A builder of small machine tools and gantry robots needs an AC servo motor that drives an axis directly, without a gearbox. It must position smoothly, hold a hanging axis when power fails, and run in coolant mist without a fan. It replaces motors on existing machines, so the mounting face, shaft end, cables and drive are fixed. Fitters must reach the mounting screws from behind the flange and be able to change the encoder on site.

The maker is a medium-sized motor works. It winds, impregnates, machines, grinds, presses and assembles, and has suppliers for castings, forgings, extrusions, mouldings, sheet metal, sintered parts, rubber and electronics.

| Need | Target or limit |
|---|---|
| Volume | 6,000 a year |
| Torque | 2.0 N m continuous at standstill; 7.7 N m peak |
| Power | 880 W at 6,000 rpm |
| Drive | 400 V class, 600 V DC link; at most 3 A continuous, 12 A peak |
| Brake | Holds 2 N m unpowered; 24 V releases it |
| Flange | IM B5: 72 mm square, spigot 60 j6 x 2.5, four 6 mm holes on a 75 mm circle |
| Shaft end | 14 k6 x 30, plain, M5 centre thread |
| Shaft load | 390 N across at mid-length; 80 N along, either way |
| Bearing life | 15,000 h at that side load, mean speed 3,000 rpm |
| Feedback | Sine/cosine, 2,048 periods, 1 V peak to peak; KTY84 winding sensor |
| Cables | Two M23 connectors facing rearward: 6 and 17 contacts |
| Envelope | 345 mm long with shaft, 85 wide, 130 high |
| Mass | 5.5 kg |
| Environment | IP65, 40 °C ambient, class F winding |

# The design

Stations are millimetres behind the mounting face.

**1. What the axis asks of the shaft**

At 6,000 rpm (628 rad/s), 880 W is 1.4 N m. The side force acts at station -15. With bearing centres at 21.5 and 195, the front bearing carries 390 x 210 / 173.5 = 472 N and the rear one 82 N.

**2. How long the active part should be**

The 72 mm flange sets the section, so torque is bought with length. I choose an 84 mm stack, 63 mm outside and 37 mm in the bore. With the same winding, even 3 A through a 60 mm stack gives only 3 x 0.77 x 60/84 = 1.65 N m, and more turns of thinner wire add heat. Filling the 345 mm envelope adds 33 mm at about 26 g/mm, or 0.86 kg, and breaks the mass limit.

**3. Torque within 3 A**

An induction rotor would draw magnetising current and make heat inside an unventilated body. I use surface magnets, four poles and 24 slots. Each phase has four coils of 36 turns in series.

- Torque constant: 3/√2 x 2 pole pairs x 144 turns x 0.966 x 0.85 T x 37 x 84/2 mm² = 0.78 N m/A. I reckon with 0.77, so 2.0 N m takes 2.6 A.
- Voltage induced at 6,000 rpm: 0.77/3 x 628 x √3 = 279 V between lines. The link gives about 424 V.
- Teeth: at 2.4 mm wide they run at 0.85 x 4.84/2.4 = 1.7 T. At 2.0 mm they would reach 2.1 T and saturate.

Against cogging, the magnets stand in four rings, each turned 3.75° from the last. Skewing the stack instead would twist every slot that a coil must enter. A 9.3 g magnet pulls outward with about 55 N at 6,000 rpm. Its bond sees 0.15 MPa, and a glass-fibre wrap holds the magnet if the bond fails. The air gap is 0.4 mm.

**4. Getting heat out without losing grip**

The stator is shrunk into its housing, which gives metal contact all round. The fit is 0.10 to 0.205 mm. Heat takes away about 63 x 11.5e-6 x 110 = 0.08 mm. The remaining 0.02 mm still holds well over 100 N m, so no pins are needed. The tightest fit stresses the housing to about 70,000 x 0.205/63 = 228 MPa, less what the stack yields. That is too much for a cast alloy, so this section is an extrusion in 6061-T6, which yields from about 240 MPa. The 4.5 mm flats stretch more than the corners, so their stress must be worked out before release.

An extrusion cannot form the cleared corners in front or the raised roof behind. The body is therefore six sections: four castings in A356, the extrusion, and a cover in A380.

**5. A 0.2 mm brake gap beside a hot winding**

The brake stands behind the winding, and so does the fixed bearing, a 6201. With the fixed bearing at the front, 166 mm of aluminium against steel would shift the gap by 166 x 11.5e-6 x 80 = 0.15 mm, most of what there is. A shim picked for each motor sets the gap.

The front 6202 floats under a wave spring: 3.7 mm x 38 N/mm = 140 N, and an estimated 113 N at worst. A forward pull of 80 N plus the 11 N rotor weight does not lift the shaft off its fixed bearing.

- Front bearing: equivalent load about 530 N against a catalogue 7.8 kN, or some 17,000 h at 3,000 rpm. A 6201 here would give about 12,000 h.
- Rear bearing: about 24,000 h with 80 N pushing rearward.
- Shaft, 42CrMo4: 46 MPa bending in the 14.6 mm relief under the rear edge of the front bearing. Even trebled for the notch, that is 138 MPa; the steel bears some 300 MPa in rotating bending.

**6. Keeping coolant out of the joints**

Four turned registers carry 1.5 mm O-rings squeezed to 1.2 mm. A flat gasket seals the cover, O-rings seal the connectors and a lip seal the shaft. The rear shield's screws lie inside its O-ring, so they need no seals.

**7. Leads past a spinning brake**

A moulded guard shuts the winding's leads off from the rotor, brake hub and armature. Its 38.6 mm bore lets the 36.2 mm rotor through. Five leads pass it in one sleeve, and the two brake leads join them at a window in the rear shield. All end in three keyed plugs. Slack round the bearing hub lets the shield stand 50 mm off with the plugs through.

**8. An encoder to be changed on site**

The encoder has its own bearings. Its taper draws into the shaft with one M5 screw, and a slotted spring plate stops the body turning. Under the cover, a fitter pulls off the encoder's cap, then releases its plug, that screw and two M2.5 screws.

**Making, at 6,000 a year**

- Flange shield, neck, brake housing, rear shield: gravity die-cast, because each has places over 10 mm thick; fits turned afterwards.
- Cover: pressure die-cast with 3 mm walls.
- Stator housing: sawn extrusion, stator seat and rear register turned in one clamping.
- Laminations: 168 of 0.5 mm M400-50A, from a progressive die.
- Slot and phase insulation: 0.2 mm PPSU film, cut and formed.
- Shaft: turned, hardened under the seal lip, seats ground.
- Rotor core C45 and brass balancing rings: turned. Pole fillers: sawn PPS-GF40.
- Lead guard PPS-GF40 and plug holder PBT-GF30: moulded.
- Encoder coupling: stamped 301 spring steel. Rating plate: stamped aluminium.
- Cover gasket (FKM) and labels (PET film): die-cut.
- Bought: magnets, bearings, brake, encoder, connectors, seals, springs, plugs, screws.

**Assembly**

1. Weld the stack, line the slots, draw in the coils, fit separators and sensor, lace and impregnate.
2. Shrink the housing on at 200 °C. Bond in guard and sleeve, crimp the plugs.
3. Clamp neck, stator housing and brake housing with four M5 x 120 screws.
4. Build and balance the rotor. Add bearings, brake and rear shield, and gauge the brake gap while it lies open.
5. Screw on the flange shield with its seal and spring.
6. Guide the rotor in from the rear, draw the plugs through and screw down the shield.
7. Fit plug holder, connectors and earth lug; mate the plugs.
8. Fit and align the encoder, then close the cover.

For service the order reverses. The rotor leaves rearward with its brake.

**Check against the brief**

- Volume: met; each process suits 6,000 a year.
- 2.0 N m, 7.7 N m and 880 W: to be tested, for heating and for saturation at peak current.
- Drive: 2.6 A continuous of 3 A, met by calculation. The 279 V leaves 145 V for the winding's drop under load; that and the peak, an estimated 10.5 A, are to be tested.
- Smooth positioning: to be tested for cogging.
- Brake: missed. The 45 mm brake is rated at 2 N m, with no reserve for heat and wear; hot holding torque to be tested. A hanging axis that slips can crush a fitter, so before release a stronger brake must go in, whose least torque, hot and worn, is still above 2 N m. The present one fills the way between the shield screws' bosses. Still to be worked out are the new brake's size, a brake housing, rear shield and lead guard widened for it, and then envelope, mass and release current. The model doesn't have the stronger brake yet.
- Flange and shaft end: met, drawn as 60 j6 x 2.5, four 6 mm holes on 75 mm, and 14 k6 x 30 with M5. A parting ridge would stand 0.3 mm outside the 72 mm square, so on the flange shield it is dressed flush all round, for a little more fettling. The neck keeps its ridge on three sides, at station 45.
- Mounting screws reached from behind: met, with 32 mm clear behind the flange plate. Encoder changed on site: open. The new one must be aligned to the rotor, and the old one pulled off its self-locking taper; a jacking thread or puller for that must still be added to the model.
- Shaft loads: met by calculation, with 46 MPa in the shaft. The forward pull is the thin margin: 91 N against an estimated 113 N of spring.
- Bearing life: met by calculation, about 17,000 h at the front bearing. At a constant 6,000 rpm it would be half that. Grease life is to be tested.
- Feedback, winding sensor, connectors: met, with an ERN 1387 (2,048 periods, 1 V peak to peak), a KTY84-130, and rearward M23 receptacles of 6 and 17 contacts.
- Envelope: met with the 45 mm brake, 311.4 x 73.9 x 114.5 mm over rivet heads and dust caps.
- Mass: met, 4.8 kg, likewise with the 45 mm brake.
- IP65: to be tested.
- Class F at 40 °C: to be tested. I estimate a 68 K rise on a metal mounting plate and 100 K with the flange insulated. The latter makes 140 °C on average and leaves 15 K to class F's 155 °C for the hottest spot; if the test finds more, the stack must grow.

Three more weak spots stay open. The neck wall thins to under 2 mm beside the mounting screws and round its rear register; its strength there must be worked out, and the wall thickened if it falls short. The tightest shrink fit works the housing hard; if the flats yield, the stack's tolerance must narrow. PPSU film must still prove itself in impregnating resin at 155 °C.

design.py (build123d, millimetres) builds the pieces and their assembly, and ends with product, the parts list, where each made piece names the folder of its shop programs. Its other words: bodies: what moves as one, the first standing still; joins: how the copies of a body hold; joints: a tree, each at 0 in the pose drawn; cables: drawn only; order: each copy with the way it comes from, and how far; show: about six seconds of the product at work; stands: false if it is held, hung or bolted down; mounted: what a wall, door or bench holds; part_of: the larger machine; in_place: wound, tied or threaded where it sits; carries: the load of its use; yearly: how many are made in a year; spec: the ratings, loads, sizes and flows of such a product; drives: what moves each axis; tools: tool points with their payload; tolerances: datums, sizes and fits that matter, by piece. Part 1 of 3:

FILE: design.py
"""Permanent-magnet AC servo motor, shaft height 36: 2 N m, 6000 rpm, holding brake, sin/cos encoder, IP65.

Pieces on the motor axis are built along their own z, which points to the rear; their y points up.
A station (X_...) is a distance behind the mounting face.
"""

from functools import cache
from math import cos, radians, sin, tan

from build123d import *


# Body
FRAME, BEVEL = 72, 7
HALF = FRAME / 2
X_NECK, X_HOUSING, X_BRAKE_HOUSING, X_SHIELD, X_COVER = 19.5, 51, 133, 188, 230
NECK_L, HOUSING_L = X_HOUSING - X_NECK, X_BRAKE_HOUSING - X_HOUSING
BRAKE_HOUSING_L, SHIELD_L, COVER_L = X_SHIELD - X_BRAKE_HOUSING, X_COVER - X_SHIELD, 51
STOCK, SKIM, DRAFT, CORE_DRAFT, CAST_R, LEAD_IN = 1, 0.5, 0.7, 1.5, 1.5, 0.5
BAND_H, NECK_BAND = 0.3, 3  # ridge along the neck's parting line: height, width; the flange shield's is dressed flush all round

# Registers between the body sections, each with a radial O-ring
FLANGE_REGISTER, HOUSING_REGISTER, SHIELD_REGISTER, REGISTER_PLAY = 58, 68, 63, 0.03
SPIGOT_L, SOCKET_L = 5, 5.3
CORD, GROOVE_DEPTH, GROOVE_W, GROOVE_AT = 1.5, 1.2, 2, 1.5

# Flange, IEC 60072 form B5: spigot 60 j6, four holes on PCD 75
PILOT_D, PILOT_L, BOLT_CIRCLE, BOLT_HOLE = 60, 2.5, 75, 6
PLATE_T, FLANGE_PARTING, SCOOP_R = 7.5, 6, 19.7
RECESS_D, RECESS_FLOOR, HUB_D, HUB_FACE, HUB_BORE = 53, 9.5, 34, 1.5, 19
RIB_W, RIB_FACE, PAD_T, PAD_W = 5, 2.2, 0.6, 16
FLANGE_SCREW, NOTCH_W, NOTCH_DEPTH = (32, 12.5), 8, 5.2
SEAL_D, SEAL_W, X_SEAL = 26, 7, 4
FRONT_BEARING, X_SPRING, X_FRONT_BEARING, FRONT_HUB_D = (15, 35, 11), 12, 16, 41  # 6202, floating
X_FRONT_HUB = X_FRONT_BEARING + FRONT_BEARING[2]
# 38 N/mm: 140 N as fitted, and 113 N with every length at its limit and the housing hot
SPRING_BORE, SPRING_D, SPRING_STRIP, SPRING_TURNS, SPRING_WAVES, SPRING_FREE = 28, 34.4, 0.4, 3, 4, 7.7

# Neck, stator housing and brake housing
SCOOP_L, NECK_PARTING, SCOOP_DRAFT = 20.5, 25.5, 2.5
NECK_ROOM_D, NECK_MOUTH_D, NECK_WAIST = 59, 62, 8  # bored round the front winding head
TIE_PITCH, TIE_HOLE, CHANNEL_AT, CHANNEL_R = 55, 5.5, 26.5, 5
MARK_AT, MARK_R, CORNER_D = 28, 0.9, 89
BRAKE_ROOM_D, BRAKE_WAY, BOSS_D, BOSS_L = 63, 46.4, 8.8, 14  # the brake passes between the bosses of the shield screws

# Rear shield and cover
ROOF, SHIELD_WALL, SHIELD_FLOOR = 44, 3.5, 6
COVER_SCREW_X, COVER_SCREW_TOP, COVER_SCREW_LOW = 30.5, 33, -26.5
COVER_KEY = 2  # the far lower screw stands lower by this, so that the cover fits one way only
COVER_FLANGE, COVER_WALL, COVER_TAPER, COVER_RISE = 5.5, 3, 0.8, 2
SCALLOP_X, SCALLOP_TOP, SCALLOP_LOW, SCALLOP_R = 26, 27.7, -22, 4.5
GASKET_T, GASKET_GAP = 0.5, 0.4
SHIELD_CIRCLE, SHIELD_ANGLES, SHIELD_HOLE, SPOT_FACE = 54, (50, 130, 235, 305), 4.3, 7.6  # inside the O-ring, and fitting one way only
SHIELD_SEAT = SHIELD_FLOOR - SKIM
REAR_BEARING, REAR_BEARING_AT, REAR_HUB_D, REAR_HUB_L, REAR_HUB_BORE = (12, 32, 10), 2, 40, 14.5, 27  # 6201, fixed
SHAFT_RING = (11.5, 1, 1.1)  # DIN 471: groove diameter, ring, groove width
WINDOW_R, WINDOW_W, WINDOW_SPAN = 25.5, 6, 40  # it passes each lead with its plug on
EARTH_AT, EARTH_SEAT, LUG_T, LUG_L, LUG_ANGLE, LOCK_WASHER_T = (27, 20), 14, 0.8, 7, 135, 0.8
X_REAR_HUB = X_SHIELD + REAR_HUB_L
X_REAR_BEARING = X_SHIELD + REAR_BEARING_AT

# Angled M23 x 1 receptacles; flange holes 19.8 square
X_CONNECTOR, CONNECTOR_PITCH, CONNECTOR_HOLES, CONNECTOR_WAY = 213, 28, 19.8, 17
BASE_W, BASE_T, ELBOW_W, ELBOW_FLAT, ELBOW_H, FLUTE_AT, FOOT_R = 26.4, 2.7, 25, 10.5, 32, 10.5, 0.6
BARREL_H, BARREL_D, COLLAR_D, COLLAR_AT, THREAD_AT, BARREL_END = 20.5, 23, 25.4, 17.5, 22.5, 38
CAP_L, CAP_RIM_D, CAP_RIM_L = 18, 27.9, 3
INSERT_D, INSERT_AT, INSERT_L, PIN_L, BASE_SEAL = 19, 18, 8, 19, 20

# Stator: 24 slots, four poles
STATOR_D, STATOR_BORE, SHEET, SHEETS = 63, 37, 0.5, 168
SHRINK_FIT, STACK_STOP = 0.1, 61.6  # the least interference; bore of the shoulder that the stack stops on
HOUSING_SWELL, HOUSING_PLAY = 0.06, 0.1  # the loosest shrink fit swells the housing's spigots by the first; their play takes up the tightest
STACK_L = SHEET * SHEETS
X_STACK = X_HOUSING + (HOUSING_L - STACK_L) / 2  # clear of both O-ring grooves
X_STACK_END = X_STACK + STACK_L
SLOTS, TOOTH_W, SLOT_TOP, SLOT_CENTRE, SLOT_MOUTH = 24, 2.4, 19.3, 24.6, 1.5
SLOT_PITCH = 360 / SLOTS
SLOT_R = SLOT_CENTRE * sin(radians(SLOT_PITCH / 2)) - TOOTH_W / 2
SEAM_GROOVES, SEAM_D, SEAM_AT = 4, 3, 32.2
FILM, FILM_PLAY, CUFF, WEDGE_LAP = 0.2, 0.02, 3, 2.5
LINED = FILM + 2 * FILM_PLAY
WEDGE_CENTRE = (SLOT_TOP + FILM_PLAY - TOOTH_W / 2 - LINED) / (1 - sin(radians(SLOT_PITCH / 2)))
COIL_SPAN, FLARE_END, HEAD_FOOT, HEAD_L, TIER_W = 5 * SLOT_PITCH, 6, 9, 17.5, 2.3  # a coil side is in its tier 3 before the heads begin
LEG_ANGLES = (-4, 7)  # a coil side in its tier spreads away from the other phases, toward its own neighbour
TIERS = {"W": 19.6, "V": 22.4, "U": 25.2}  # inner radius of each phase's winding heads
FILM_PROUD, LAP_ANGLE, LAP_STEP = 2.5, 24, 0.25  # the films round the heads stand over the crown, and step out to lap their own beginning
SEPARATOR_L = HEAD_L + FILM_PROUD - FLARE_END
PHASES = {"U": 90, "V": 60, "W": 120}  # middle of the coil that takes each phase's lead
TURNS, WIRE_D = 36, 0.56
SENSOR_ANGLE, SENSOR_SIZE, STAR_ANGLE, STAR_SIZE = 98, (1.8, 6, 2), 126, (2.2, 5, 2.2)
X_CROWN = X_STACK_END + HEAD_L
X_LEADS = X_CROWN + FILM_PROUD + 1.2  # the leads cross the films and the lacing here

# Rotor
CORE_D, CORE_BORE, PRESS_FIT, BOND = 29, 20, 0.03, 0.05
POLES, MAGNET_ROWS, MAGNET_T, MAGNET_ARC, MAGNET_OFFSET = 4, 4, 3, 72, 1.5
MAGNET_L, SKEW = STACK_L / MAGNET_ROWS, SLOT_PITCH / MAGNET_ROWS
FILLER_W, FILLER_T, WRAP_D = 4.5, 2.5, 36.2
FILLER_PLAY = 0.25  # at each end: a filler goes in between the magnets of the neighbouring rings
FILLER_L = MAGNET_L - 2 * FILLER_PLAY
BALANCE_D, BALANCE_BORE, BALANCE_L = CORE_D + 2 * (BOND + MAGNET_T), CORE_BORE - 0.03, 7  # tighter, as brass grows more than the shaft

# Permanent-magnet holding brake
BRAKE_D, BRAKE_L, BRAKE_BACK, BRAKE_MAGNET_T, BRAKE_COIL_END, BRAKE_CIRCLE = 45, 22, 6, 2.5, 11, 39
BRAKE_BORE, INNER_POLE_D, OUTER_POLE_BORE, BRAKE_GAP = 19, 27, 39.5, 0.2
ARMATURE_T, LEAF_T, BRAKE_HUB_L, BRAKE_HUB_T, BRAKE_HUB_BORE, RIVET_CIRCLE, SHIM_T = 4, 0.3, 10, 3, 17, 35, 0.5
CLAMP_GAP = 0.2  # between brake and shield: the brake's screws clamp the bearing's outer ring
X_BRAKE = X_SHIELD - CLAMP_GAP - BRAKE_L
X_ARMATURE = X_BRAKE - BRAKE_GAP - ARMATURE_T
X_BRAKE_HUB = X_ARMATURE - LEAF_T - BRAKE_HUB_L

# Guard between the leads and all that turns, and the sleeve that takes them through the rear shield
GUARD_WALL, GUARD_DRAFT, TUBE_DRAFT, GUARD_PLAY, GUARD_RIM, GUARD_CLEAR = 1, 1, 0.7, 0.03, 3.8, 0.8
GUARD_CUP_D, GUARD_BORE, GUARD_FLOOR, GUARD_L, GUARD_R, GATE_FLAT = 58.8, 38.6, 22.2, 33.5, 0.4, 30.8
SLEEVE_R, SLEEVE_W, SLEEVE_WALL, SLEEVE_SPAN = 26, 2.7, 0.35, 34
X_SLEEVE, X_SLEEVE_END = X_STACK_END + GUARD_FLOOR, X_SHIELD + SHIELD_FLOOR

# Keyed plugs of the phase, brake and sensor leads, and the holder of their sockets
PLUGS = {"Phase": (3, 13.3, -1), "Brake": (2, 19.9, 1), "Sensor": (2, -13.3, -1)}  # ways, place across, side of its key and its clip
WAY_PITCH, PLUG_T, PLUG_L, PLUG_WALL, PLUG_DEPTH, PLUG_MOUTH, BARB = 3, 3.6, 16, 0.9, 8, -3, 0.4
JACK_T, PLUG_TAIL = PLUG_T + 2 * PLUG_WALL, PLUG_MOUTH + PLUG_DEPTH - PLUG_L
HOLDER_T, HOLDER_H, HOLDER_BORE, HOLDER_L, HOLDER_SEAT, CLIP_AT, CLIP_W = 1.2, 5, 14, 23.5, 1.5, 7, 7
HOLDER_PLATE = [(-19, -12), (19, -12), (25.5, 1), (25.5, 13), (6, 17.5), (-6, 17.5), (-19, 13)]
HOLDER_RELIEF = 6  # its screws' holes are tapped from the brake face, behind a counterbore this deep
X_JACKS = X_REAR_HUB + HOLDER_H

# Shaft: end 14 k6 x 30 to DIN 748, centre hole M5 to DIN 332
END_D, END_L, END_CHAMFER, SHOULDER_CHAMFER = 14, 30, 0.8, 0.15
END_FIT = 0.006  # to the middle of k6
CENTRE_D, CENTRE_THREAD = 7, 12.5
X_SHAFT_END, BEARING_FIT, RELIEF_W, RELIEF_DEPTH = 228, 0.004, 1.6, 0.2
TAPER_D, TAPER_L, TAPER_THREAD = 9.25, 14, 26  # encoder seat 1:10
X_SHAFT_RING = X_REAR_BEARING + REAR_BEARING[2] + SHIM_T
FRONT_STEPS = [(END_D + END_FIT, 0), (FRONT_BEARING[0] + BEARING_FIT, X_FRONT_HUB), (20, 38)]  # diameter, station of its shoulder
COLLAR, TAIL_D, ABUTMENT_D = 24, 11.8, 16.8  # the 6201 slides over the tail, and asks a shoulder of 16.2
REAR_STEPS = [(TAIL_D, X_SHAFT_RING + 2.5), (REAR_BEARING[0] + BEARING_FIT, X_REAR_BEARING), (ABUTMENT_D, X_ARMATURE + 1),
              (BRAKE_HUB_BORE + PRESS_FIT, X_BRAKE_HUB - SHIM_T), (19.8, X_STACK_END + BALANCE_L + 1),
              (CORE_BORE + PRESS_FIT, X_STACK - BALANCE_L)]
GROUND_STEPS = FRONT_STEPS[:2] + REAR_STEPS[1::2]

# Encoder and its spring coupling
ENCODER_D, ENCODER_BODY_L, ENCODER_CAP_L, ENCODER_PAD = 56, 26, 15, 1
ENCODER_BEARING, ENCODER_BEARINGS_AT = (12, 21, 5), (2, 12)
DISC_FLOOR, DISC_AT, ENCODER_SCREW_SEAT, TRACK_R, BOARD_T, BOARD_CIRCLE = 18, 21, 24, 18, 1.6, 47
PLUG_AT, PLUG_SIZE, HEADER_H, PLUG_H, CAP_GRIP = (-8, 12), (14.5, 4.4), 4, 6, 2
COUPLING_T, COUPLING_D, COUPLING_BORE, EAR_R, EAR_W, EAR_ANGLE = 0.4, 62, 20, 31.5, 7, 155
LINK_R, LINK_W, LINK_SPAN, LINK_SLOT, EYE_D = 24.5, 1, 32, 1.6, 5.6
X_ENCODER = X_COVER + COUPLING_T

# Limits of the fits, under and over the diameter as drawn
END_LIMITS, PILOT_LIMITS = (-0.005, 0.006), (-0.007, 0.012)  # drive end 14 k6, spigot 60 j6
BEARING_LIMITS, BRAKE_HUB_LIMITS, TAPER_LIMITS = (-0.003, 0.005), (-0.002, 0.009), (-0.015, 0.015)  # seats 15 k5 and 12 k5, seat 17 s6, encoder seat
STACK_LIMITS, STATOR_SEAT_LIMITS = (0, 0.085), (-0.02, 0)  # wear of the blanking die and of the boring tool only tightens the shrink fit
HOUSING_SPIGOT_LIMITS, HOUSING_SOCKET_LIMITS = (-0.03, 0), (0, 0.03)  # h7 and H7
HOUSING_REGISTER_FORM = {"position": 0.05, "ra": 1.6}

# Rating plate and labels
PLATE_SIZE, X_PLATE, RIVET_PITCH, RIVET_D = (26, 51, 0.5), 150, 44, 2
LABEL_SIDE, LABEL_T, X_LABEL, DOT_D, X_DOT = 30.5, 0.15, 88.5, 20, 17

PITCH = {2: 0.4, 2.5: 0.45, 3: 0.5, 4: 0.7, 5: 0.8}
CLEARANCE = {2: 2.4, 2.5: 2.9, 3: 3.4, 4: 4.5, 5: 5.5}
SOCKET_HEAD = {2: (3.8, 1.5), 2.5: (4.5, 2), 3: (5.5, 2.5), 4: (7, 3), 5: (8.5, 4)}
TAPS = {"flange": (4, 12), "shield": (4, 10), "cover": (4, 10.5), "earth": (4, 7.5),
        "coupling": (2.5, 6.5), "connector": (3, 6.1)}  # size and depth
SPRING_WASHER = {4: 1.2, 5: 1.6}
RIVET_HOLE_DEPTH = 4
ON_FLOOR = (Align.CENTER, Align.CENTER, Align.MIN)


def polar(r, angle):
    return r * cos(radians(angle)), r * sin(radians(angle))


def pinwheel(x, y):
    return [(x, y), (-y, x), (-x, -y), (y, -x)]


TIE_SCREWS = pinwheel(TIE_PITCH / 2, TIE_PITCH / 2)
MOUNTING_HOLES = pinwheel(*polar(BOLT_CIRCLE / 2, 45))
SHIELD_SCREWS = [polar(SHIELD_CIRCLE / 2, a) for a in SHIELD_ANGLES]
COVER_SCREWS = [(COVER_SCREW_X, COVER_SCREW_TOP), (-COVER_SCREW_X, COVER_SCREW_TOP), (COVER_SCREW_X, COVER_SCREW_LOW - COVER_KEY), (-COVER_SCREW_X, COVER_SCREW_LOW)]
BRAKE_SCREWS = [polar(BRAKE_CIRCLE / 2, a) for a in (30, 150, 270)]
HOLDER_SCREWS = [polar(BRAKE_CIRCLE / 2, a) for a in (210, 330)]
BOARD_SCREWS = [polar(BOARD_CIRCLE / 2, a) for a in (60, 180, 300)]
EARS = [polar(EAR_R, EAR_ANGLE + a) for a in (0, 180)]
PADS = [polar(LINK_R, EAR_ANGLE + a) for a in (90, 270)]
POWER_Y, SIGNAL_Y = CONNECTOR_PITCH / 2, -CONNECTOR_PITCH / 2
CONNECTOR_SCREWS = [(X_CONNECTOR + dx, y + dy) for y in (POWER_Y, SIGNAL_Y) for dx, dy in pinwheel(CONNECTOR_HOLES / 2, CONNECTOR_HOLES / 2)]
POWER_PINS = [polar(4.5, a) for a in range(30, 360, 60)]
SIGNAL_PINS = [*(polar(7, 90 + 360 * k / 11) for k in range(11)), *(polar(3.7, 90 + 72 * k) for k in range(5)), (0, 0)]


# Sketches and cutters that several pieces share

def profile(points, plane=Plane.XZ):
    """A closed outline; on XZ its points are (radius, z), ready to revolve. A third number rounds that corner."""
    with BuildSketch(plane) as sketch:
        with BuildLine():
            Polyline(*[p[:2] for p in points], close=True)
        make_face()
        for x, y, radius in (p for p in points if len(p) == 3):
            fillet(sketch.vertices().sort_by_distance((x, y))[0], radius)
    return sketch.sketch


def ring(bore, outside, length, edge=0.0):
    with BuildPart() as part:
        Cylinder(outside / 2, length, align=ON_FLOOR)
        Hole(bore / 2)
        if edge:
            chamfer(part.edges().filter_by(GeomType.CIRCLE), edge)
    return part.part


def drilled_hole(d, depth):
    """Points down from its mouth and ends in a 140 degree point."""
    with BuildPart() as hole:
        revolve(profile([(0, 0), (d / 2, 0), (d / 2, -depth), (0, -depth - d / 2 * tan(radians(20)))]), Axis.Z)
    return hole.part


def tapped_hole(d, depth):
    """The tap drill goes three pitches deeper than the thread."""
    with BuildPart() as hole:
        add(drilled_hole(d - PITCH[d], depth + 3 * PITCH[d]))
        Cylinder(d / 2, depth, align=(Align.CENTER, Align.CENTER, Align.MAX))
    return hole.part


def frame_section(z, roof=HALF):
    """The bevelled square of the body; the rear sections have a higher roof."""
    with BuildSketch(Plane.XY.offset(z)) as section:
        with Locations((0, (roof - HALF) / 2)):
            Rectangle(FRAME, roof + HALF)
        chamfer(section.vertices(), BEVEL)
        fillet(section.vertices(), 1.5)
    return section.sketch


def parting_band(z, width):
    """The ridge that fettling leaves along a parting line; the underside is dressed flush."""
    with BuildPart() as band:
        with BuildSketch(Plane.XY.offset(z)):
            with Locations((0, BAND_H / 2)):
                Rectangle(FRAME + 2 * BAND_H, FRAME + BAND_H)
            chamfer(vertices(), BEVEL)
            fillet(vertices(), 1.5)
        extrude(amount=width / 2, both=True, taper=3)
    return band.part


def spigot_outline(register, face, way, play=REGISTER_PLAY):
    """From the joint face to the tip: a spigot with its O-ring groove and lead-in."""
    r, floor = (register - play) / 2, register / 2 - GROOVE_DEPTH
    steps = [(r, 0), (r, GROOVE_AT), (floor, GROOVE_AT), (floor, GROOVE_AT + GROOVE_W), (r, GROOVE_AT + GROOVE_W), (r, SPIGOT_L - LEAD_IN), (r - LEAD_IN, SPIGOT_L)]
    return [(radius, face + way * z) for radius, z in steps]


def spigot_cut(register, face, way, inner=0, play=REGISTER_PLAY):
    tip, clear = face + way * SPIGOT_L, face + way * (SPIGOT_L + 2)
    return profile([(FRAME, face), *spigot_outline(register, face, way, play), (inner, tip), (inner, clear), (FRAME, clear)])


def socket_outline(register, face, way):
    """From the joint face inward: a 30 degree lead for the O-ring, then the register."""
    r = register / 2
    return [(r + 0.4, face), (r, face + way * 0.7), (r, face + way * SOCKET_L)]


def socket_cut(register, face, way):
    return profile([(FRAME, face), *socket_outline(register, face, way), (0, face + way * SOCKET_L), (0, face - way * 2), (FRAME, face - way * 2)])


def arc_slot(r, span, width, z=0):
    """A curved slot above the axis."""
    with BuildSketch(Plane.XY.offset(z)) as slot:
        with BuildLine(mode=Mode.PRIVATE):
            middle = CenterArc((0, 0), r, 90 - span / 2, span)
        SlotArc(middle, width)
    return slot.sketch


def drafted(r, depth, angle=3):
    return r - depth * tan(radians(angle))


def edges_at(builder, z):
    return builder.edges().filter_by(lambda e: abs(e.bounding_box().min.Z - z) + abs(e.bounding_box().max.Z - z) < 0.01)


# Body sections: each casting, then what is machined from it.
# Shields and housings, with corners over 10 thick, are gravity die castings; the thin cover is a pressure die casting.

def screw_notches(width, z):
    """For the heads of the four screws into the neck; each opens to an edge of the flange."""
    with BuildSketch(Plane.XY.offset(z)) as notches:
        for k, (x, y) in enumerate(pinwheel(FLANGE_SCREW[0] + NOTCH_W / 2, FLANGE_SCREW[1])):
            with Locations((x, y)):
                SlotCenterToCenter(NOTCH_W, width, rotation=90 * k)
    return notches.sketch


@cache
def flange_casting():
    back, front, hub = X_NECK + SPIGOT_L + STOCK, -PILOT_L - STOCK, X_FRONT_HUB + STOCK
    with BuildPart() as recess:
        with BuildSketch(Plane.XY.offset(front)):
            Circle(RECESS_D / 2)
            with PolarLocations(RECESS_D / 2, 3, 90):
                Rectangle(10, PAD_W, mode=Mode.SUBTRACT)
            Circle(RECESS_D / 2 - PAD_T)
        extrude(amount=RECESS_FLOOR - front, taper=3)
        revolve(profile([(0, front), (RECESS_D / 2 + 1, front), (RECESS_D / 2 + 1, RECESS_FLOOR, 5), (0, RECESS_FLOOR)]), Axis.Z, mode=Mode.INTERSECT)
        with BuildSketch(Plane.XY.offset(RECESS_FLOOR)) as spider:
            Circle(HUB_D / 2 + 0.6)
            with PolarLocations(RECESS_D / 2 - 4, 3, 90):
                Rectangle(14, RIB_W)
            fillet(spider.vertices().filter_by(lambda v: v.X ** 2 + v.Y ** 2 < (HUB_D / 2 + 1) ** 2), 2)
        extrude(amount=RECESS_FLOOR - RIB_FACE, dir=(0, 0, -1), taper=3, mode=Mode.SUBTRACT)
        revolve(profile([(0, HUB_FACE - STOCK), (HUB_D / 2, HUB_FACE - STOCK), (HUB_D / 2 + 0.1, RIB_FACE + 0.8), (0, RIB_FACE + 0.8)]), Axis.Z, mode=Mode.SUBTRACT)
    with BuildPart() as casting:
        extrude(-frame_section(FLANGE_PARTING).face(), FLANGE_PARTING + STOCK, taper=CORE_DRAFT)
        extrude(frame_section(FLANGE_PARTING), PLATE_T - FLANGE_PARTING, taper=20)
        with BuildSketch(Plane.XY.offset(FLANGE_PARTING)) as neck:
            Rectangle(FRAME, FRAME)
            with GridLocations(FRAME, FRAME, 2, 2):
                Circle(SCOOP_R, mode=Mode.SUBTRACT)
            fillet(neck.vertices(), 1.2)
        extrude(amount=X_NECK + STOCK - FLANGE_PARTING, taper=1.3)
        revolve(profile([(0, front), (PILOT_D / 2 + STOCK, front), (PILOT_D / 2 + STOCK + 0.1, 0), (0, 0)]), Axis.Z)
        revolve(profile([(0, X_NECK), (FLANGE_REGISTER / 2 + STOCK + 0.2, X_NECK), (FLANGE_REGISTER / 2 + STOCK, back), (FRONT_HUB_D / 2, back),
                         (FRONT_HUB_D / 2 - 0.15, hub), (0, hub)]), Axis.Z)
        add(recess.part, mode=Mode.SUBTRACT)
        extrude(screw_notches(NOTCH_W - 2 * STOCK, front), NOTCH_DEPTH - STOCK - front, taper=3, mode=Mode.SUBTRACT)
        # Cored seats, and the ring pocket round the bearing hub
        seat, seal, bore = FRONT_BEARING[1] / 2 - STOCK, SEAL_D / 2 - STOCK, HUB_BORE / 2 - STOCK
        revolve(profile([(0, hub), (seat, hub), (seat - 0.5, X_SPRING + STOCK, CAST_R), (seal, X_SPRING + STOCK), (seal - 0.5, X_SEAL + STOCK, CAST_R),
                         (bore, X_SEAL + STOCK), (bore - 0.5, front), (0, front)]), Axis.Z, mode=Mode.SUBTRACT)
        with BuildSketch(Plane.XZ) as pocket:
            Polygon((21.2, RECESS_FLOOR + 3.5), (25.2, RECESS_FLOOR + 3.5), (25.9, back), (FRONT_HUB_D / 2, back), align=None)
            fillet(pocket.vertices().group_by(Axis.Y)[0], 1.5)
        revolve(axis=Axis.Z, mode=Mode.SUBTRACT)
    return casting.part


FLANGE_BORES = [(FRONT_BEARING[1] / 2 + LEAD_IN, X_FRONT_HUB), (FRONT_BEARING[1] / 2, X_FRONT_HUB - LEAD_IN), (FRONT_BEARING[1] / 2, X_SPRING),
                (SEAL_D / 2 + 0.4, X_SPRING), (SEAL_D / 2, X_SPRING - 1), (SEAL_D / 2, X_SEAL), (HUB_BORE / 2, X_SEAL), (HUB_BORE / 2, HUB_FACE)]


def make_flange_shield():
    with BuildPart() as shield:
        add(flange_casting())
        revolve(profile([(FRAME, 0), (PILOT_D / 2, 0), (PILOT_D / 2, LEAD_IN - PILOT_L), (PILOT_D / 2 - LEAD_IN, -PILOT_L), (20, -PILOT_L),
                         (20, HUB_FACE), (0, HUB_FACE), (0, -5), (FRAME, -5)]), Axis.Z, mode=Mode.SUBTRACT)
        revolve(spigot_cut(FLANGE_REGISTER, X_NECK, 1, FRONT_HUB_D / 2 + 2), Axis.Z, mode=Mode.SUBTRACT)
        split(bisect_by=Plane.XY.offset(X_FRONT_HUB), keep=Keep.BOTTOM)
        revolve(profile([(0, X_FRONT_HUB), *FLANGE_BORES, (0, HUB_FACE)]), Axis.Z, mode=Mode.SUBTRACT)
        extrude(screw_notches(NOTCH_W, 0), NOTCH_DEPTH, mode=Mode.SUBTRACT)  # milled to the counterbore size of DIN 974
        with Locations(*MOUNTING_HOLES):
            Hole(BOLT_HOLE / 2)
        with Locations(*pinwheel(*FLANGE_SCREW)):
            Hole(CLEARANCE[4] / 2)
    return shield.part


@cache
def neck_casting():
    back = NECK_L + STOCK
    with BuildPart() as scoop:
        with BuildSketch(Plane.XY.offset(-STOCK)):
            Circle(SCOOP_R + 0.3)
        extrude(amount=SCOOP_L + STOCK, taper=SCOOP_DRAFT)
        fillet(edges_at(scoop, SCOOP_L), 1.5)
    with BuildPart() as casting:
        extrude(-frame_section(NECK_PARTING).face(), NECK_PARTING + STOCK, taper=DRAFT)
        with GridLocations(FRAME, FRAME, 2, 2):
            add(scoop.part, mode=Mode.SUBTRACT)
        fillet(casting.edges().filter_by(lambda e: e.length > 15 and 8 < e.center().Z < 11 and min(abs(e.center().X), abs(e.center().Y)) < 18), 0.8)
        extrude(frame_section(NECK_PARTING), back - NECK_PARTING, taper=CORE_DRAFT)
        add(parting_band(NECK_PARTING, NECK_BAND))
        # Room for the front winding head
        small, room, large = FLANGE_REGISTER / 2 - STOCK, NECK_ROOM_D / 2 - STOCK, HOUSING_REGISTER / 2 - STOCK
        revolve(profile([(0, -STOCK), (small, -STOCK), (small - 0.3, NECK_WAIST), (room - 0.2, NECK_WAIST + 2), (room + 0.2, SCOOP_L + 1),
                         (NECK_MOUTH_D / 2 - STOCK - 0.2, SCOOP_L + 3), (NECK_MOUTH_D / 2 - STOCK, NECK_L - SOCKET_L + STOCK), (large - 0.2, NECK_L - 2.5, CAST_R),
                         (large, back), (0, back)]), Axis.Z, mode=Mode.SUBTRACT)
    return casting.part


NECK_ROOM = [(NECK_MOUTH_D / 2, NECK_L - SOCKET_L), (NECK_MOUTH_D / 2, SCOOP_L + 2), (NECK_ROOM_D / 2, SCOOP_L + 0.5), (NECK_ROOM_D / 2, NECK_WAIST + 2),
             (NECK_ROOM_D / 2 - 2, NECK_WAIST)]


def make_neck_housing():
    with BuildPart() as neck:
        add(neck_casting())
        revolve(socket_cut(FLANGE_REGISTER, 0, 1), Axis.Z, mode=Mode.SUBTRACT)
        revolve(socket_cut(HOUSING_REGISTER, NECK_L, -1), Axis.Z, mode=Mode.SUBTRACT)
        revolve(profile([(0, NECK_ROOM[0][1]), *NECK_ROOM, (0, NECK_WAIST)]), Axis.Z, mode=Mode.SUBTRACT)
        with Locations(*pinwheel(*FLANGE_SCREW)):
            add(tapped_hole(*TAPS["flange"]), rotation=(180, 0, 0), mode=Mode.SUBTRACT)
        with Locations(*TIE_SCREWS):
            Hole(5 / 2)  # M5, through
    return neck.part


def housing_section(bore, z=0):
    """The extrusion: four screw channels, and a groove that marks its rating-plate side."""
    with BuildSketch(Plane.XY.offset(z)) as section:
        Rectangle(FRAME, FRAME)
        chamfer(section.vertices(), BEVEL - 0.5)
        fillet(section.vertices(), 1.2)
        with Locations((-HALF - 0.2, MARK_AT)):
            Circle(MARK_R, mode=Mode.SUBTRACT)
        Circle(bore / 2, mode=Mode.SUBTRACT)
        with Locations(*TIE_SCREWS):
            Circle(TIE_HOLE / 2 + 0.25, mode=Mode.SUBTRACT)
    return section.sketch


STATOR_SEAT = [(STATOR_D / 2 + 0.3, HOUSING_L + SPIGOT_L), (STATOR_D / 2, HOUSING_L + SPIGOT_L - 1), (STATOR_D / 2, X_STACK - X_HOUSING)]


def make_stator_housing():
    with BuildPart() as housing:
        extrude(housing_section(STACK_STOP, -SPIGOT_L), HOUSING_L + 2 * SPIGOT_L)
        for face, way in ((0, -1), (HOUSING_L, 1)):
            revolve(spigot_cut(HOUSING_REGISTER - HOUSING_SWELL, face, way, play=HOUSING_PLAY), Axis.Z, mode=Mode.SUBTRACT)
            revolve(profile([(CORNER_D / 2, face), (CORNER_D / 2 + 4, face), (CORNER_D / 2 + 4, face - 4 * way)]), Axis.Z, mode=Mode.SUBTRACT)
        revolve(profile([(0, STATOR_SEAT[0][1]), *STATOR_SEAT, (0, STATOR_SEAT[-1][1])]), Axis.Z, mode=Mode.SUBTRACT)
    return housing.part


@cache
def brake_housing_casting():
    back = BRAKE_HOUSING_L + STOCK
    with BuildPart() as channel:
        with BuildSketch(Plane.XY.offset(back).reverse()):
            SlotCenterToCenter(2 * CHANNEL_R, 2 * CHANNEL_R + 1)
        extrude(amount=back - CHANNEL_AT, taper=1)
        fillet(edges_at(channel, CHANNEL_AT), 0.7)
    with BuildPart() as casting:
        extrude(frame_section(-STOCK), back + STOCK, taper=DRAFT)
        with PolarLocations(Vector(TIE_SCREWS[0]).length + CHANNEL_R, 4, 45):
            add(channel.part, mode=Mode.SUBTRACT)
        add(brake_room(), mode=Mode.SUBTRACT)
    return casting.part


@cache
def brake_room():
    """The cored inside, for the rear winding head and the brake, round the bosses of the shield screws"""
    small, large, floor = SHIELD_REGISTER / 2 - STOCK, HOUSING_REGISTER / 2 - STOCK, BRAKE_HOUSING_L - SOCKET_L + STOCK
    wall, foot = small - 0.2, floor - BOSS_L - STOCK
    with BuildPart() as room:
        with BuildSketch(Plane.XY.offset(floor)) as section:
            Circle(wall)
            for angle in SHIELD_ANGLES:
                with PolarLocations(SHIELD_CIRCLE / 2 + BOSS_D / 2, 1, angle):
                    SlotCenterToCenter(BOSS_D, BOSS_D, mode=Mode.SUBTRACT)
            fillet(section.vertices().filter_by(lambda v: Vector(v.X, v.Y).length > wall - 0.1 and abs(v.Y) > 1), CAST_R)
        extrude(-section.sketch.face(), floor - foot, taper=-1)
        revolve(profile([(0, -STOCK), (large, -STOCK), (large - 0.2, 2.5, CAST_R), (BRAKE_ROOM_D / 2, SOCKET_L - STOCK), (wall + 0.3, foot), (0, foot)]), Axis.Z)
        revolve(profile([(0, floor), (wall, floor), (small, BRAKE_HOUSING_L + STOCK), (0, BRAKE_HOUSING_L + STOCK)]), Axis.Z)
    return room.part


BOSS_BORE = [(BRAKE_WAY / 2 + LEAD_IN, BRAKE_HOUSING_L - SOCKET_L), (BRAKE_WAY / 2, BRAKE_HOUSING_L - SOCKET_L - LEAD_IN),
             (BRAKE_WAY / 2, BRAKE_HOUSING_L - SOCKET_L - BOSS_L - 1)]


def plate_seat():
    """The middle of the rating plate, on the drafted side of the brake housing."""
    z = X_PLATE - X_BRAKE_HOUSING
    return Location((-drafted(HALF, z + STOCK, DRAFT), 0, z), (0, DRAFT - 90, 0))


def make_brake_housing():
    with BuildPart() as housing:
        add(brake_housing_casting())
        revolve(socket_cut(HOUSING_REGISTER, 0, 1), Axis.Z, mode=Mode.SUBTRACT)
        revolve(socket_cut(SHIELD_REGISTER, BRAKE_HOUSING_L, -1), Axis.Z, mode=Mode.SUBTRACT)
        with Locations(*TIE_SCREWS):
            Hole(TIE_HOLE / 2)
        revolve(profile([(0, BOSS_BORE[0][1]), *BOSS_BORE, (0, BOSS_BORE[-1][1])]), Axis.Z, mode=Mode.SUBTRACT)
        with Locations(*[(x, y, BRAKE_HOUSING_L - SOCKET_L) for x, y in SHIELD_SCREWS]):
            add(tapped_hole(*TAPS["shield"]), mode=Mode.SUBTRACT)
        with Locations(*[Location((-HALF, side * RIVET_PITCH / 2, X_PLATE - X_BRAKE_HOUSING), (0, -90, 0)) for side in (1, -1)]):
            add(drilled_hole(RIVET_D, RIVET_HOLE_DEPTH + 1), mode=Mode.SUBTRACT)
    return housing.part


def wiring_room_section(z):
    """Inside of the rear shield, with bosses for the cover, connector and coupling screws"""
    inside = HALF - SHIELD_WALL
    with BuildSketch(Plane.XY.offset(z)) as section:
        half = [(25.5, -inside), (25.5, -22), (inside, -22), (inside, 28.5), (26, 28.5), (26, 34.5), (19.5, 34.5), (19.5, ROOF - 4.5), (7.5, ROOF - 4.5), (7.5, 34.5)]
        Polygon(*half, *[(-x, y) for x, y in reversed(half)], align=None)
        fillet(section.vertices(), 2.2)
        with Locations(*[(x + 3 * x / abs(x), y) for x, y in EARS]):
            SlotCenterToCenter(6, 6, mode=Mode.SUBTRACT)
        fillet(section.vertices().filter_by(lambda v: abs(abs(v.X) - inside) < 0.01 and abs(v.Y) < 18), 1.5)
    return section.sketch


def pedestal_hip(wall=0.0):
    """The wedge that slopes the pedestal's front at 45 degrees."""
    foot = HALF - 2.5 - wall * 2 ** 0.5
    return profile([(foot, -2), (ROOF + 2, -2), (ROOF + 2, ROOF - foot)], Plane.YZ)


def connector_ways():
    """The two openings under the connectors"""
    with BuildPart() as ways:
        with BuildSketch(Plane.XZ.offset(-ROOF - 2)):
            with Locations(*[(y, X_CONNECTOR - X_SHIELD) for y in (POWER_Y, SIGNAL_Y)]):
                Circle(CONNECTOR_WAY / 2 + 0.5)
        extrude(amount=13, taper=3)
    return ways.part


@cache
def wiring_room():
    """The cored inside, round the bearing hub and the seat of the earth lug"""
    back = SHIELD_L + STOCK
    with BuildPart() as room:
        extrude(-wiring_room_section(back).face(), back - SHIELD_FLOOR, taper=CORE_DRAFT)
        fillet(edges_at(room, SHIELD_FLOOR), 0.5)
        with BuildSketch(Plane.XY.offset(SHIELD_FLOOR)) as hub:
            Circle(REAR_HUB_D / 2)
            with Locations(*BRAKE_SCREWS, *HOLDER_SCREWS):
                Circle(4.2)
            fillet(hub.vertices().filter_by(lambda v: abs(v.Y) > 1 and abs(v.X ** 2 + v.Y ** 2 - REAR_HUB_D ** 2 / 4) < 0.1), 1.5)
        extrude(amount=REAR_HUB_L - SHIELD_FLOOR, taper=3, mode=Mode.SUBTRACT)
        fillet(room.faces().sort_by(Axis.Z)[0].inner_wires()[0].edges(), CAST_R)
        with BuildSketch(Plane.XY.offset(SHIELD_FLOOR)):
            with Locations((EARTH_AT[0] + 5, EARTH_AT[1] + 5)):
                RectangleRounded(19.4, 19.4, 4.5)
        extrude(amount=EARTH_SEAT - SHIELD_FLOOR, taper=3, mode=Mode.SUBTRACT)
        extrude(pedestal_hip(SHIELD_WALL), HALF, both=True, mode=Mode.SUBTRACT)
    return room.part


@cache
def rear_shield_casting():
    back, front, spigot = SHIELD_L + STOCK, -SPIGOT_L - STOCK, SHIELD_REGISTER / 2 + STOCK
    with BuildPart() as casting:
        extrude(-frame_section(back, ROOF + STOCK + 0.3).face(), back + STOCK, taper=DRAFT)
        extrude(pedestal_hip(), HALF + 1, both=True, mode=Mode.SUBTRACT)
        revolve(profile([(0, front), (spigot, front), (spigot + 0.2, -STOCK, CAST_R), (spigot + 2.5, -STOCK), (spigot + 2.5, 0), (0, 0)]), Axis.Z)
        add(wiring_room(), mode=Mode.SUBTRACT)
        seat, bore, shoulder = REAR_BEARING[1] / 2 - STOCK, REAR_HUB_BORE / 2 - STOCK, REAR_BEARING_AT + REAR_BEARING[2] - STOCK
        revolve(profile([(0, front), (BRAKE_WAY / 2 - STOCK, front), (BRAKE_WAY / 2 - STOCK - 0.3, -STOCK, CAST_R), (seat, -STOCK), (seat - 0.5, shoulder, CAST_R),
                         (bore, shoulder), (bore - 0.2, REAR_HUB_L), (0, REAR_HUB_L)]), Axis.Z, mode=Mode.SUBTRACT)
        add(connector_ways(), mode=Mode.SUBTRACT)
    return casting.part


SHIELD_BORES = [(BRAKE_WAY / 2 + LEAD_IN, -SPIGOT_L), (BRAKE_WAY / 2, LEAD_IN - SPIGOT_L), (BRAKE_WAY / 2, 0), (REAR_BEARING[1] / 2 + LEAD_IN, 0),
                (REAR_BEARING[1] / 2, LEAD_IN), (REAR_BEARING[1] / 2, REAR_BEARING_AT + REAR_BEARING[2]),
                (REAR_HUB_BORE / 2, REAR_BEARING_AT + REAR_BEARING[2]), (REAR_HUB_BORE / 2, REAR_HUB_L)]


def make_rear_shield():
    with BuildPart() as shield:
        add(rear_shield_casting())
        revolve(spigot_cut(SHIELD_REGISTER, 0, -1), Axis.Z, mode=Mode.SUBTRACT)
        revolve(profile([(0, -SPIGOT_L), *SHIELD_BORES, (0, REAR_HUB_L)]), Axis.Z, mode=Mode.SUBTRACT)
        split(bisect_by=Plane.XY.offset(SHIELD_L), keep=Keep.BOTTOM)
        split(bisect_by=Plane.XZ.offset(-ROOF), keep=Keep.TOP)
        extrude(arc_slot(WINDOW_R, WINDOW_SPAN, WINDOW_W, -SPIGOT_L), SPIGOT_L + SHIELD_FLOOR, mode=Mode.SUBTRACT)
        with Locations(*[(x, y, SHIELD_SEAT) for x, y in SHIELD_SCREWS]):
            Hole(SHIELD_HOLE / 2, SHIELD_SEAT + SPIGOT_L)
            Cylinder(SPOT_FACE / 2, REAR_HUB_L - SHIELD_SEAT, align=ON_FLOOR, mode=Mode.SUBTRACT)
        with Locations(*BRAKE_SCREWS):
            Hole(CLEARANCE[3] / 2)
        with Locations(*HOLDER_SCREWS):
            Hole(3 / 2)  # M3, through
            add(drilled_hole(CLEARANCE[3], HOLDER_RELIEF), rotation=(180, 0, 0), mode=Mode.SUBTRACT)
        for name, places, z in (("cover", COVER_SCREWS, SHIELD_L), ("coupling", EARS, SHIELD_L), ("earth", [EARTH_AT], EARTH_SEAT)):
            with Locations(*[(x, y, z) for x, y in places]):
                add(tapped_hole(*TAPS[name]), mode=Mode.SUBTRACT)
        with Locations(*[Location((y, ROOF, x - X_SHIELD), (-90, 0, 0)) for x, y in CONNECTOR_SCREWS]):
            add(tapped_hole(*TAPS["connector"]), mode=Mode.SUBTRACT)
    return shield.part


def cover_section(z, inset=0.0):
    """The cup with its scalloped corners; it narrows, and its belly rises, toward the rear."""
    inward, rise = inset + COVER_TAPER * z / COVER_L, COVER_RISE * z / COVER_L
    side, wall, top, low = HALF - inward, SCALLOP_X - inward, SCALLOP_TOP - inward, SCALLOP_LOW + inward + rise
    half = [(wall, inward + rise - HALF), (wall, low), (side, low), (side, top), (wall, top), (wall, ROOF - inward)]
    with BuildSketch(Plane.XY.offset(z)) as section:
        Polygon(*half, *[(-x, y) for x, y in reversed(half)], align=None)
        roots = section.vertices().filter_by(lambda v: abs(v.X) < side - 1 and low - 1 < v.Y < top + 1)
        tips = section.vertices() - roots
        fillet(roots, SCALLOP_R + inset)
        fillet([section.vertices().sort_by_distance(v)[0] for v in tips], 1 if inset else 1.5)
    return section.sketch


@cache
def cover_casting():
    with BuildPart() as room:
        loft([cover_section(-SKIM, COVER_WALL), cover_section(COVER_L - COVER_WALL, COVER_WALL + 0.5)], ruled=True)
        fillet(edges_at(room, COVER_L - COVER_WALL), 0.9)
    with BuildPart() as casting:
        loft([cover_section(1, 0.1), cover_section(COVER_L)], ruled=True)
        fillet(edges_at(casting, COVER_L), 0.9)
        extrude(frame_section(-SKIM, ROOF), COVER_FLANGE + SKIM, taper=1)
        add(room.part, mode=Mode.SUBTRACT)
    return casting.part


def make_encoder_cover():
    with BuildPart() as cover:
        add(cover_casting())
        split(bisect_by=Plane.XY)
        with Locations(*COVER_SCREWS):
            Hole(CLEARANCE[4] / 2)
    return cover.part


def make_cover_gasket():
    with BuildPart() as gasket:
        with BuildSketch():
            add(frame_section(0, ROOF))
            offset(amount=-0.2)
            add(cover_section(0, SHIELD_WALL), mode=Mode.SUBTRACT)
            with Locations(*COVER_SCREWS):
                Circle(CLEARANCE[4] / 2, mode=Mode.SUBTRACT)
        extrude(amount=GASKET_T)
    return gasket.part


# Stator

def slot_half_width(x, inset=0.0):
    half = radians(SLOT_PITCH / 2)
    return x * tan(half) - (TOOTH_W / 2 + inset) / cos(half)


def slot_section(inset=0.0, top=SLOT_TOP):
    """A round-bottomed slot along x, between two parallel-sided teeth."""
    (dx, y), narrow = polar(SLOT_R - inset, 90 + SLOT_PITCH / 2), slot_half_width(top, inset)
    with BuildSketch() as slot:
        with BuildLine():
            Polyline((SLOT_CENTRE + dx, y), (top, narrow), (top, -narrow), (SLOT_CENTRE + dx, -y))
            ThreePointArc((SLOT_CENTRE + dx, -y), (SLOT_CENTRE + SLOT_R - inset, 0), (SLOT_CENTRE + dx, y))
        make_face()
    return slot.sketch


def wedge_section(inset, lap):
    """The slot's narrow end, rounded, and its flanks for the length of the lap."""
    r = WEDGE_CENTRE * sin(radians(SLOT_PITCH / 2)) - TOOTH_W / 2 - inset
    (dx, y), end = polar(r, 90 + SLOT_PITCH / 2), WEDGE_CENTRE + lap
    with BuildSketch() as section:
        with BuildLine():
            Polyline((WEDGE_CENTRE + dx, y), (end, slot_half_width(end, inset)), (end, -slot_half_width(end, inset)), (WEDGE_CENTRE + dx, -y))
            ThreePointArc((WEDGE_CENTRE + dx, -y), (WEDGE_CENTRE - r, 0), (WEDGE_CENTRE + dx, y))
        make_face()
    return section.sketch


def make_lamination():
    with BuildPart() as sheet:
        with BuildSketch():
            Circle((STATOR_D + SHRINK_FIT) / 2)
            Circle(STATOR_BORE / 2, mode=Mode.SUBTRACT)
            with PolarLocations(0, SLOTS, SLOT_PITCH / 2):
                add(slot_section(), mode=Mode.SUBTRACT)
            with PolarLocations(SLOT_TOP, SLOTS, SLOT_PITCH / 2):
                Rectangle(3, SLOT_MOUTH, mode=Mode.SUBTRACT)
            with PolarLocations(SEAM_AT, SEAM_GROOVES, 45):
                Circle(SEAM_D / 2, mode=Mode.SUBTRACT)
        extrude(amount=SHEET)
    return sheet.part


def make_slot_liner():
    with BuildPart() as liner:
        with BuildSketch():
            add(slot_section(FILM_PLAY, SLOT_TOP + FILM_PLAY))
            add(slot_section(FILM_PLAY + FILM), mode=Mode.SUBTRACT)
        extrude(amount=STACK_L + 2 * CUFF)
    return liner.part


def make_slot_wedge():
    """A U that closes the slot and laps the inside of the liner: 3.7 from wire to iron."""
    with BuildPart() as wedge:
        with BuildSketch():
            add(wedge_section(LINED, WEDGE_LAP))
            add(wedge_section(LINED + FILM, WEDGE_LAP + 1), mode=Mode.SUBTRACT)
        extrude(amount=STACK_L + 2 * CUFF)
    return wedge.part


def tier_section(phase, start, end, z):
    with BuildSketch(Plane.XY.offset(z)) as section:
        with BuildLine():
            inner, outer = (CenterArc((0, 0), TIERS[phase] + out, start, end - start) for out in (0, TIER_W))
            Line(inner @ 0, outer @ 0)
            Line(inner @ 1, outer @ 1)
        make_face()
    return section.sketch


def make_coil(phase):
    """A bundle of turns: two sides in slots, flared into the phase's tier and joined there by a head at each end; drawn solid"""
    end, reach = STACK_L / 2, COIL_SPAN / 2 + LEG_ANGLES[1]
    with BuildPart() as side:
        with BuildSketch():
            add(slot_section(LINED, WEDGE_CENTRE + WEDGE_LAP + FILM_PLAY))
            add(wedge_section(LINED + FILM + FILM_PLAY, WEDGE_LAP + 1))
        extrude(amount=end + CUFF + FILM_PLAY)
        loft([Pos(0, 0, end + CUFF + FILM_PLAY) * slot_section(LINED, TIERS["W"]), tier_section(phase, *LEG_ANGLES, end + FLARE_END)], ruled=True)
        extrude(tier_section(phase, *LEG_ANGLES, end + FLARE_END), HEAD_FOOT - FLARE_END, dir=(0, 0, 1))
    with BuildPart() as coil:
        extrude(tier_section(phase, -reach, reach, end + HEAD_FOOT), HEAD_L - HEAD_FOOT, dir=(0, 0, 1))
        fillet(edges_at(coil, end + HEAD_L).filter_by(GeomType.LINE), 4)
        leg = side.part.rotate(Axis.Z, COIL_SPAN / 2)
        add([leg, leg.mirror(Plane.XZ)])
        mirror(about=Plane.XY)
    return coil.part

def make_separator(phase):
    """A band of film round that phase's tier, from the flares to over the crown; its ends lap by about 10."""
    r = TIERS[phase] + TIER_W + FILM_PLAY
    with BuildPart() as band:
        with BuildSketch():
            with BuildLine():
                ends = []
                for radius in (r, r + FILM):
                    turn, lap = CenterArc((0, 0), radius, 0, 270), CenterArc((LAP_STEP, 0), radius, 270, 90 + LAP_ANGLE)
                    Line(turn @ 1, lap @ 0)
                    ends.append((turn @ 0, lap @ 1))
                for inner, outer in zip(*ends):
                    Line(inner, outer)
            make_face()
        extrude(amount=SEPARATOR_L)
    return band.part


def make_lacing():
    """Twelve stitches round a winding head, and the tape that runs from one to the next."""
    inner, outer, middle = TIERS["W"] - 0.05, TIERS["U"] + TIER_W + FILM_PLAY + FILM + LAP_STEP, FLARE_END + SEPARATOR_L / 2
    with BuildPart() as stitch:
        with BuildSketch(Plane.XZ):
            with Locations(((inner + outer) / 2, middle)):
                RectangleRounded(outer - inner + 0.6, SEPARATOR_L + 0.6, 0.3)
                Rectangle(outer - inner, SEPARATOR_L, mode=Mode.SUBTRACT)
        extrude(amount=0.7, both=True)
    with BuildPart() as lacing:
        with PolarLocations(0, SLOTS // 2):
            add(stitch.part)
        with Locations((0, 0, middle)):
            add(ring(2 * outer + 0.1, 2 * outer + 0.5, 1.4))
    return lacing.part


def make_temperature_sensor():
    with BuildPart() as sensor:
        with BuildSketch():
            RectangleRounded(*SENSOR_SIZE[:2], 0.4)
        extrude(amount=SENSOR_SIZE[2])
    return sensor.part


def make_star_splice():
    """Crimped flat, it lies on a crown between two films."""
    with BuildPart() as splice:
        with BuildSketch():
            RectangleRounded(*STAR_SIZE[:2], 0.4)
        extrude(amount=STAR_SIZE[2])
        with Locations(Location((0, STAR_SIZE[1] / 2, STAR_SIZE[2] / 2), (-90, 0, 0))):
            Hole(0.9, STAR_SIZE[1] - 1)
    return splice.part


# Shaft; behind its drive end the rotor

def shaft_outline(steps, tip, way, stock=0.0):
    """From one tip up the steps to the collar, with a lead-in on each seat and a broken edge on each shoulder; stock stays on the ground seats."""
    points, below, start = [], 0, tip
    for d, shoulder in [*steps, (COLLAR, steps[-1][1] + 2 * way)]:
        extra = stock * ((d, shoulder) in GROUND_STEPS)
        edge = {-END_L: END_CHAMFER, X_SHAFT_END: LEAD_IN}.get(start, SHOULDER_CHAMFER if d / 2 - below > 0.3 else LEAD_IN)
        if d / 2 - edge - below > 0.05:
            points.append((d / 2 - edge, start))
        points += [(d / 2 + extra, start + way * (edge + extra)), (d / 2 + extra, shoulder)]
        below, start = d / 2 + extra, shoulder
    return points


def make_shaft():
    cone = (CENTRE_D - 5) / 2 / tan(radians(30))
    with BuildPart() as shaft:
        revolve(profile([(0, -END_L), *shaft_outline(FRONT_STEPS, -END_L, 1), *shaft_outline(REAR_STEPS, X_SHAFT_END, -1)[::-1], (0, X_SHAFT_END)]), Axis.Z)
        for d, shoulder in GROUND_STEPS:
            with Locations((0, 0, shoulder - RELIEF_W * ((d, shoulder) in FRONT_STEPS))):
                add(ring(d - 2 * RELIEF_DEPTH, COLLAR, RELIEF_W), mode=Mode.SUBTRACT)
        with Locations((0, 0, X_SHAFT_RING + SHAFT_RING[1] - SHAFT_RING[2])):
            add(ring(SHAFT_RING[0], COLLAR, SHAFT_RING[2]), mode=Mode.SUBTRACT)
        with Locations((0, 0, -END_L)):
            add(tapped_hole(5, CENTRE_THREAD), rotation=(180, 0, 0), mode=Mode.SUBTRACT)
            Cone(CENTRE_D / 2, 5 / 2, cone, align=ON_FLOOR, mode=Mode.SUBTRACT)
        with Locations((0, 0, X_SHAFT_END)):
            add(tapped_hole(5, TAPER_THREAD), mode=Mode.SUBTRACT)
        revolve(profile([(0, X_SHAFT_END), *TAPER_SEAT, (0, X_SHAFT_END - TAPER_L)]), Axis.Z, mode=Mode.SUBTRACT)
    return shaft.part


def taper_r(depth):
    return (TAPER_D - depth / 10) / 2


TAPER_SEAT = [(taper_r(0) + 0.25, X_SHAFT_END), (taper_r(LEAD_IN), X_SHAFT_END - LEAD_IN), (taper_r(TAPER_L), X_SHAFT_END - TAPER_L)]


def make_rotor_core():
    return ring(CORE_BORE, CORE_D, STACK_L, LEAD_IN)


def make_balancing_ring():
    return ring(BALANCE_BORE, BALANCE_D, BALANCE_L, LEAD_IN)


def make_magnet():
    """An arc tile whose face is an off-centre arc, for a sinusoidal field."""
    inner = CORE_D / 2 + BOND
    with BuildPart() as magnet:
        with BuildSketch():
            with Locations((MAGNET_OFFSET, 0)):
                Circle(inner + MAGNET_T - MAGNET_OFFSET)
            Circle(inner, mode=Mode.SUBTRACT)
            Polygon((0, 0), polar(CORE_D, -MAGNET_ARC / 2), polar(CORE_D, MAGNET_ARC / 2), align=None, mode=Mode.INTERSECT)
        extrude(amount=MAGNET_L)
    return magnet.part


def make_pole_filler():
    with BuildPart() as filler:
        Box(FILLER_T, FILLER_W, FILLER_L, align=ON_FLOOR)
    return filler.part


def make_rotor_wrap():
    return ring(BALANCE_D + BOND, WRAP_D, STACK_L + BALANCE_L)


# Fasteners; bearings, springs and seals

def make_inner_ring(bore, outside, width):
    with BuildPart() as race:
        add(ring(bore, bore + 0.32 * (outside - bore), width))
        chamfer(race.edges().filter_by(GeomType.CIRCLE).sort_by(SortBy.RADIUS)[:2], 0.6)
    return race.part


def make_outer_ring(bore, outside, width):
    with BuildPart() as race:
        add(ring(bore + 0.32 * (outside - bore) + 0.1, outside, width))
        chamfer(race.edges().filter_by(GeomType.CIRCLE).sort_by(SortBy.RADIUS)[-2:], 0.3)
    return race.part


def make_wave_spring():
    """Its turns lie crest to crest."""
    rise = (X_FRONT_BEARING - X_SPRING + 0.3 - SPRING_STRIP) / SPRING_TURNS
    lift, wave = rise - SPRING_STRIP + 0.05, 360 // SPRING_WAVES
    with BuildPart() as spring:
        for turn in range(SPRING_TURNS):
            for start in range(0, 360, wave):
                heights = {start + a: turn * rise + lift / 2 * (1 - cos(radians(SPRING_WAVES * a + 180 * turn))) for a in range(0, wave + 1, 9)}
                rims = [Edge.make_spline([Vector(*polar(d / 2 - 0.02 * turn, a), z) for a, z in heights.items()]) for d in (SPRING_BORE, SPRING_D)]
                add(Solid.extrude(Face.make_surface_from_curves(*rims), (0, 0, SPRING_STRIP)))
    return spring.part


def make_shaft_seal():
    """DIN 3760 form A: rubber-covered case, lip toward the outside."""
    shaft, seat = FRONT_BEARING[0] / 2, SEAL_D / 2 + 0.1
    with BuildPart() as seal:
        revolve(profile([(seat - 0.5, 0), (seat, 1), (seat, SEAL_W), (shaft + 1, SEAL_W), (shaft + 0.6, 4), (shaft - 0.2, 2), (shaft + 0.8, 1),
                         (shaft + 2, 1), (shaft + 2, SEAL_W - 1.5), (seat - 1.6, SEAL_W - 1.5), (seat - 1.6, 0)]), Axis.Z)
    return seal.part


def make_retaining_ring(groove_d, thickness, width):
    """A shaft's circlip: width runs outward from the groove."""
    lug = groove_d / 2 + 0.9 * width
    with BuildPart() as clip:
        with BuildSketch():
            Circle(groove_d / 2 + width)
            Circle(groove_d / 2, mode=Mode.SUBTRACT)
            with Locations((lug, 2.6), (lug, -2.6)):
                Circle(1.8)
                Circle(0.85, mode=Mode.SUBTRACT)
            with Locations((lug, 0)):
                Rectangle(10, 2, mode=Mode.SUBTRACT)
        extrude(amount=thickness)
    return clip.part


def make_o_ring(bore, cord=CORD):
    with BuildPart() as seal:
        Torus((bore + cord) / 2, cord / 2)
    return seal.part


def make_cap_screw(d, length):
    head, key = SOCKET_HEAD[d]
    with BuildPart() as screw:
        revolve(profile([(0, -length), (0.38 * d, -length), (d / 2, 0.12 * d - length), (d / 2, 0), (head / 2, 0), (head / 2, 0.9 * d), (head / 2 - 0.09 * d, d), (0, d)]), Axis.Z)
        with BuildSketch(Plane.XY.offset(d)):
            RegularPolygon(key / 2, 6, major_radius=False)
        extrude(amount=-0.55 * d, mode=Mode.SUBTRACT)
    return screw.part


def make_spring_washer(d):
    """DIN 7980, pressed flat."""
    with BuildPart() as washer:
        add(ring(d + 0.1, SOCKET_HEAD[d][0], SPRING_WASHER[d]))
        with Locations((d, 0, 0)):
            Box(2 * d, 0.4, d, mode=Mode.SUBTRACT)
    return washer.part


def make_lock_washer():
    with BuildPart() as washer:
        add(ring(4.3, 8, LOCK_WASHER_T))
        with PolarLocations(4, 11):
            Box(2, 0.4, 2, mode=Mode.SUBTRACT)
    return washer.part


def make_connector_screw():
    """ISO 7045 M3 x 8."""
    with BuildPart() as screw:
        revolve(profile([(0, -8), (1.15, -8), (1.5, -7.64), (1.5, 0), (2.8, 0), (2.8, 2.4), (0, 2.4)]), Axis.Z)
        fillet(edges_at(screw, 2.4), 1.3)
        with BuildSketch(Plane.XY.offset(2.4)):
            Rectangle(2.8, 0.7)
            Rectangle(0.7, 2.8)
        extrude(amount=-1.4, mode=Mode.SUBTRACT)
    return screw.part


def make_plate_rivet():
    """Round-head grooved pin, ISO 8746, 2 x 4; its ridges stand over the hole's size."""
    with BuildPart() as rivet:
        revolve(profile([(0, -RIVET_HOLE_DEPTH), (0.8, -RIVET_HOLE_DEPTH), (RIVET_D / 2 + 0.04, LEAD_IN - RIVET_HOLE_DEPTH), (RIVET_D / 2 + 0.04, 0), (1.85, 0), (1.85, 1.3), (0, 1.3)]), Axis.Z)
        fillet(edges_at(rivet, 1.3), 1.2)
    return rivet.part


# Holding brake, bought: the magnet clamps the armature on both poles; 24 V on the coil cancels it, and the leaf opens the gap.

def make_brake_body():
    """Inner pole and back plate; its pilot stands in the bearing seat and bears on the outer ring alone."""
    back, pilot, tip = BRAKE_L - BRAKE_BACK, (REAR_BEARING[1] - 0.05) / 2, X_REAR_BEARING - X_BRAKE
    with BuildPart() as body:
        revolve(profile([(BRAKE_BORE / 2, 0), (INNER_POLE_D / 2, 0), (INNER_POLE_D / 2, back), (BRAKE_D / 2, back), (BRAKE_D / 2, BRAKE_L), (pilot, BRAKE_L),
                         (pilot, tip - 0.3), (pilot - 0.3, tip), (REAR_HUB_BORE / 2, tip), (REAR_HUB_BORE / 2, tip - 1), (BRAKE_BORE / 2, tip - 1)]), Axis.Z)
        with Locations(*BRAKE_SCREWS):
            Hole(3 / 2)
    return body.part


def make_brake_outer_pole():
    back = BRAKE_L - BRAKE_BACK - BRAKE_MAGNET_T
    with BuildPart() as pole:
        revolve(profile([(OUTER_POLE_BORE / 2, 0), (BRAKE_D / 2, 0), (BRAKE_D / 2, back), (INNER_POLE_D / 2 + 1, back), (INNER_POLE_D / 2 + 1, BRAKE_COIL_END),
                         (OUTER_POLE_BORE / 2, BRAKE_COIL_END)]), Axis.Z)
        with Locations((0, BRAKE_D / 2, BRAKE_COIL_END - 3.5)):
            Box(4, 8, 7, mode=Mode.SUBTRACT)  # lead exit
    return pole.part


def make_brake_magnet():
    return ring(INNER_POLE_D + 2, BRAKE_D - 1, BRAKE_MAGNET_T)


def make_brake_coil():
    return ring(INNER_POLE_D, OUTER_POLE_BORE, BRAKE_COIL_END - 1)
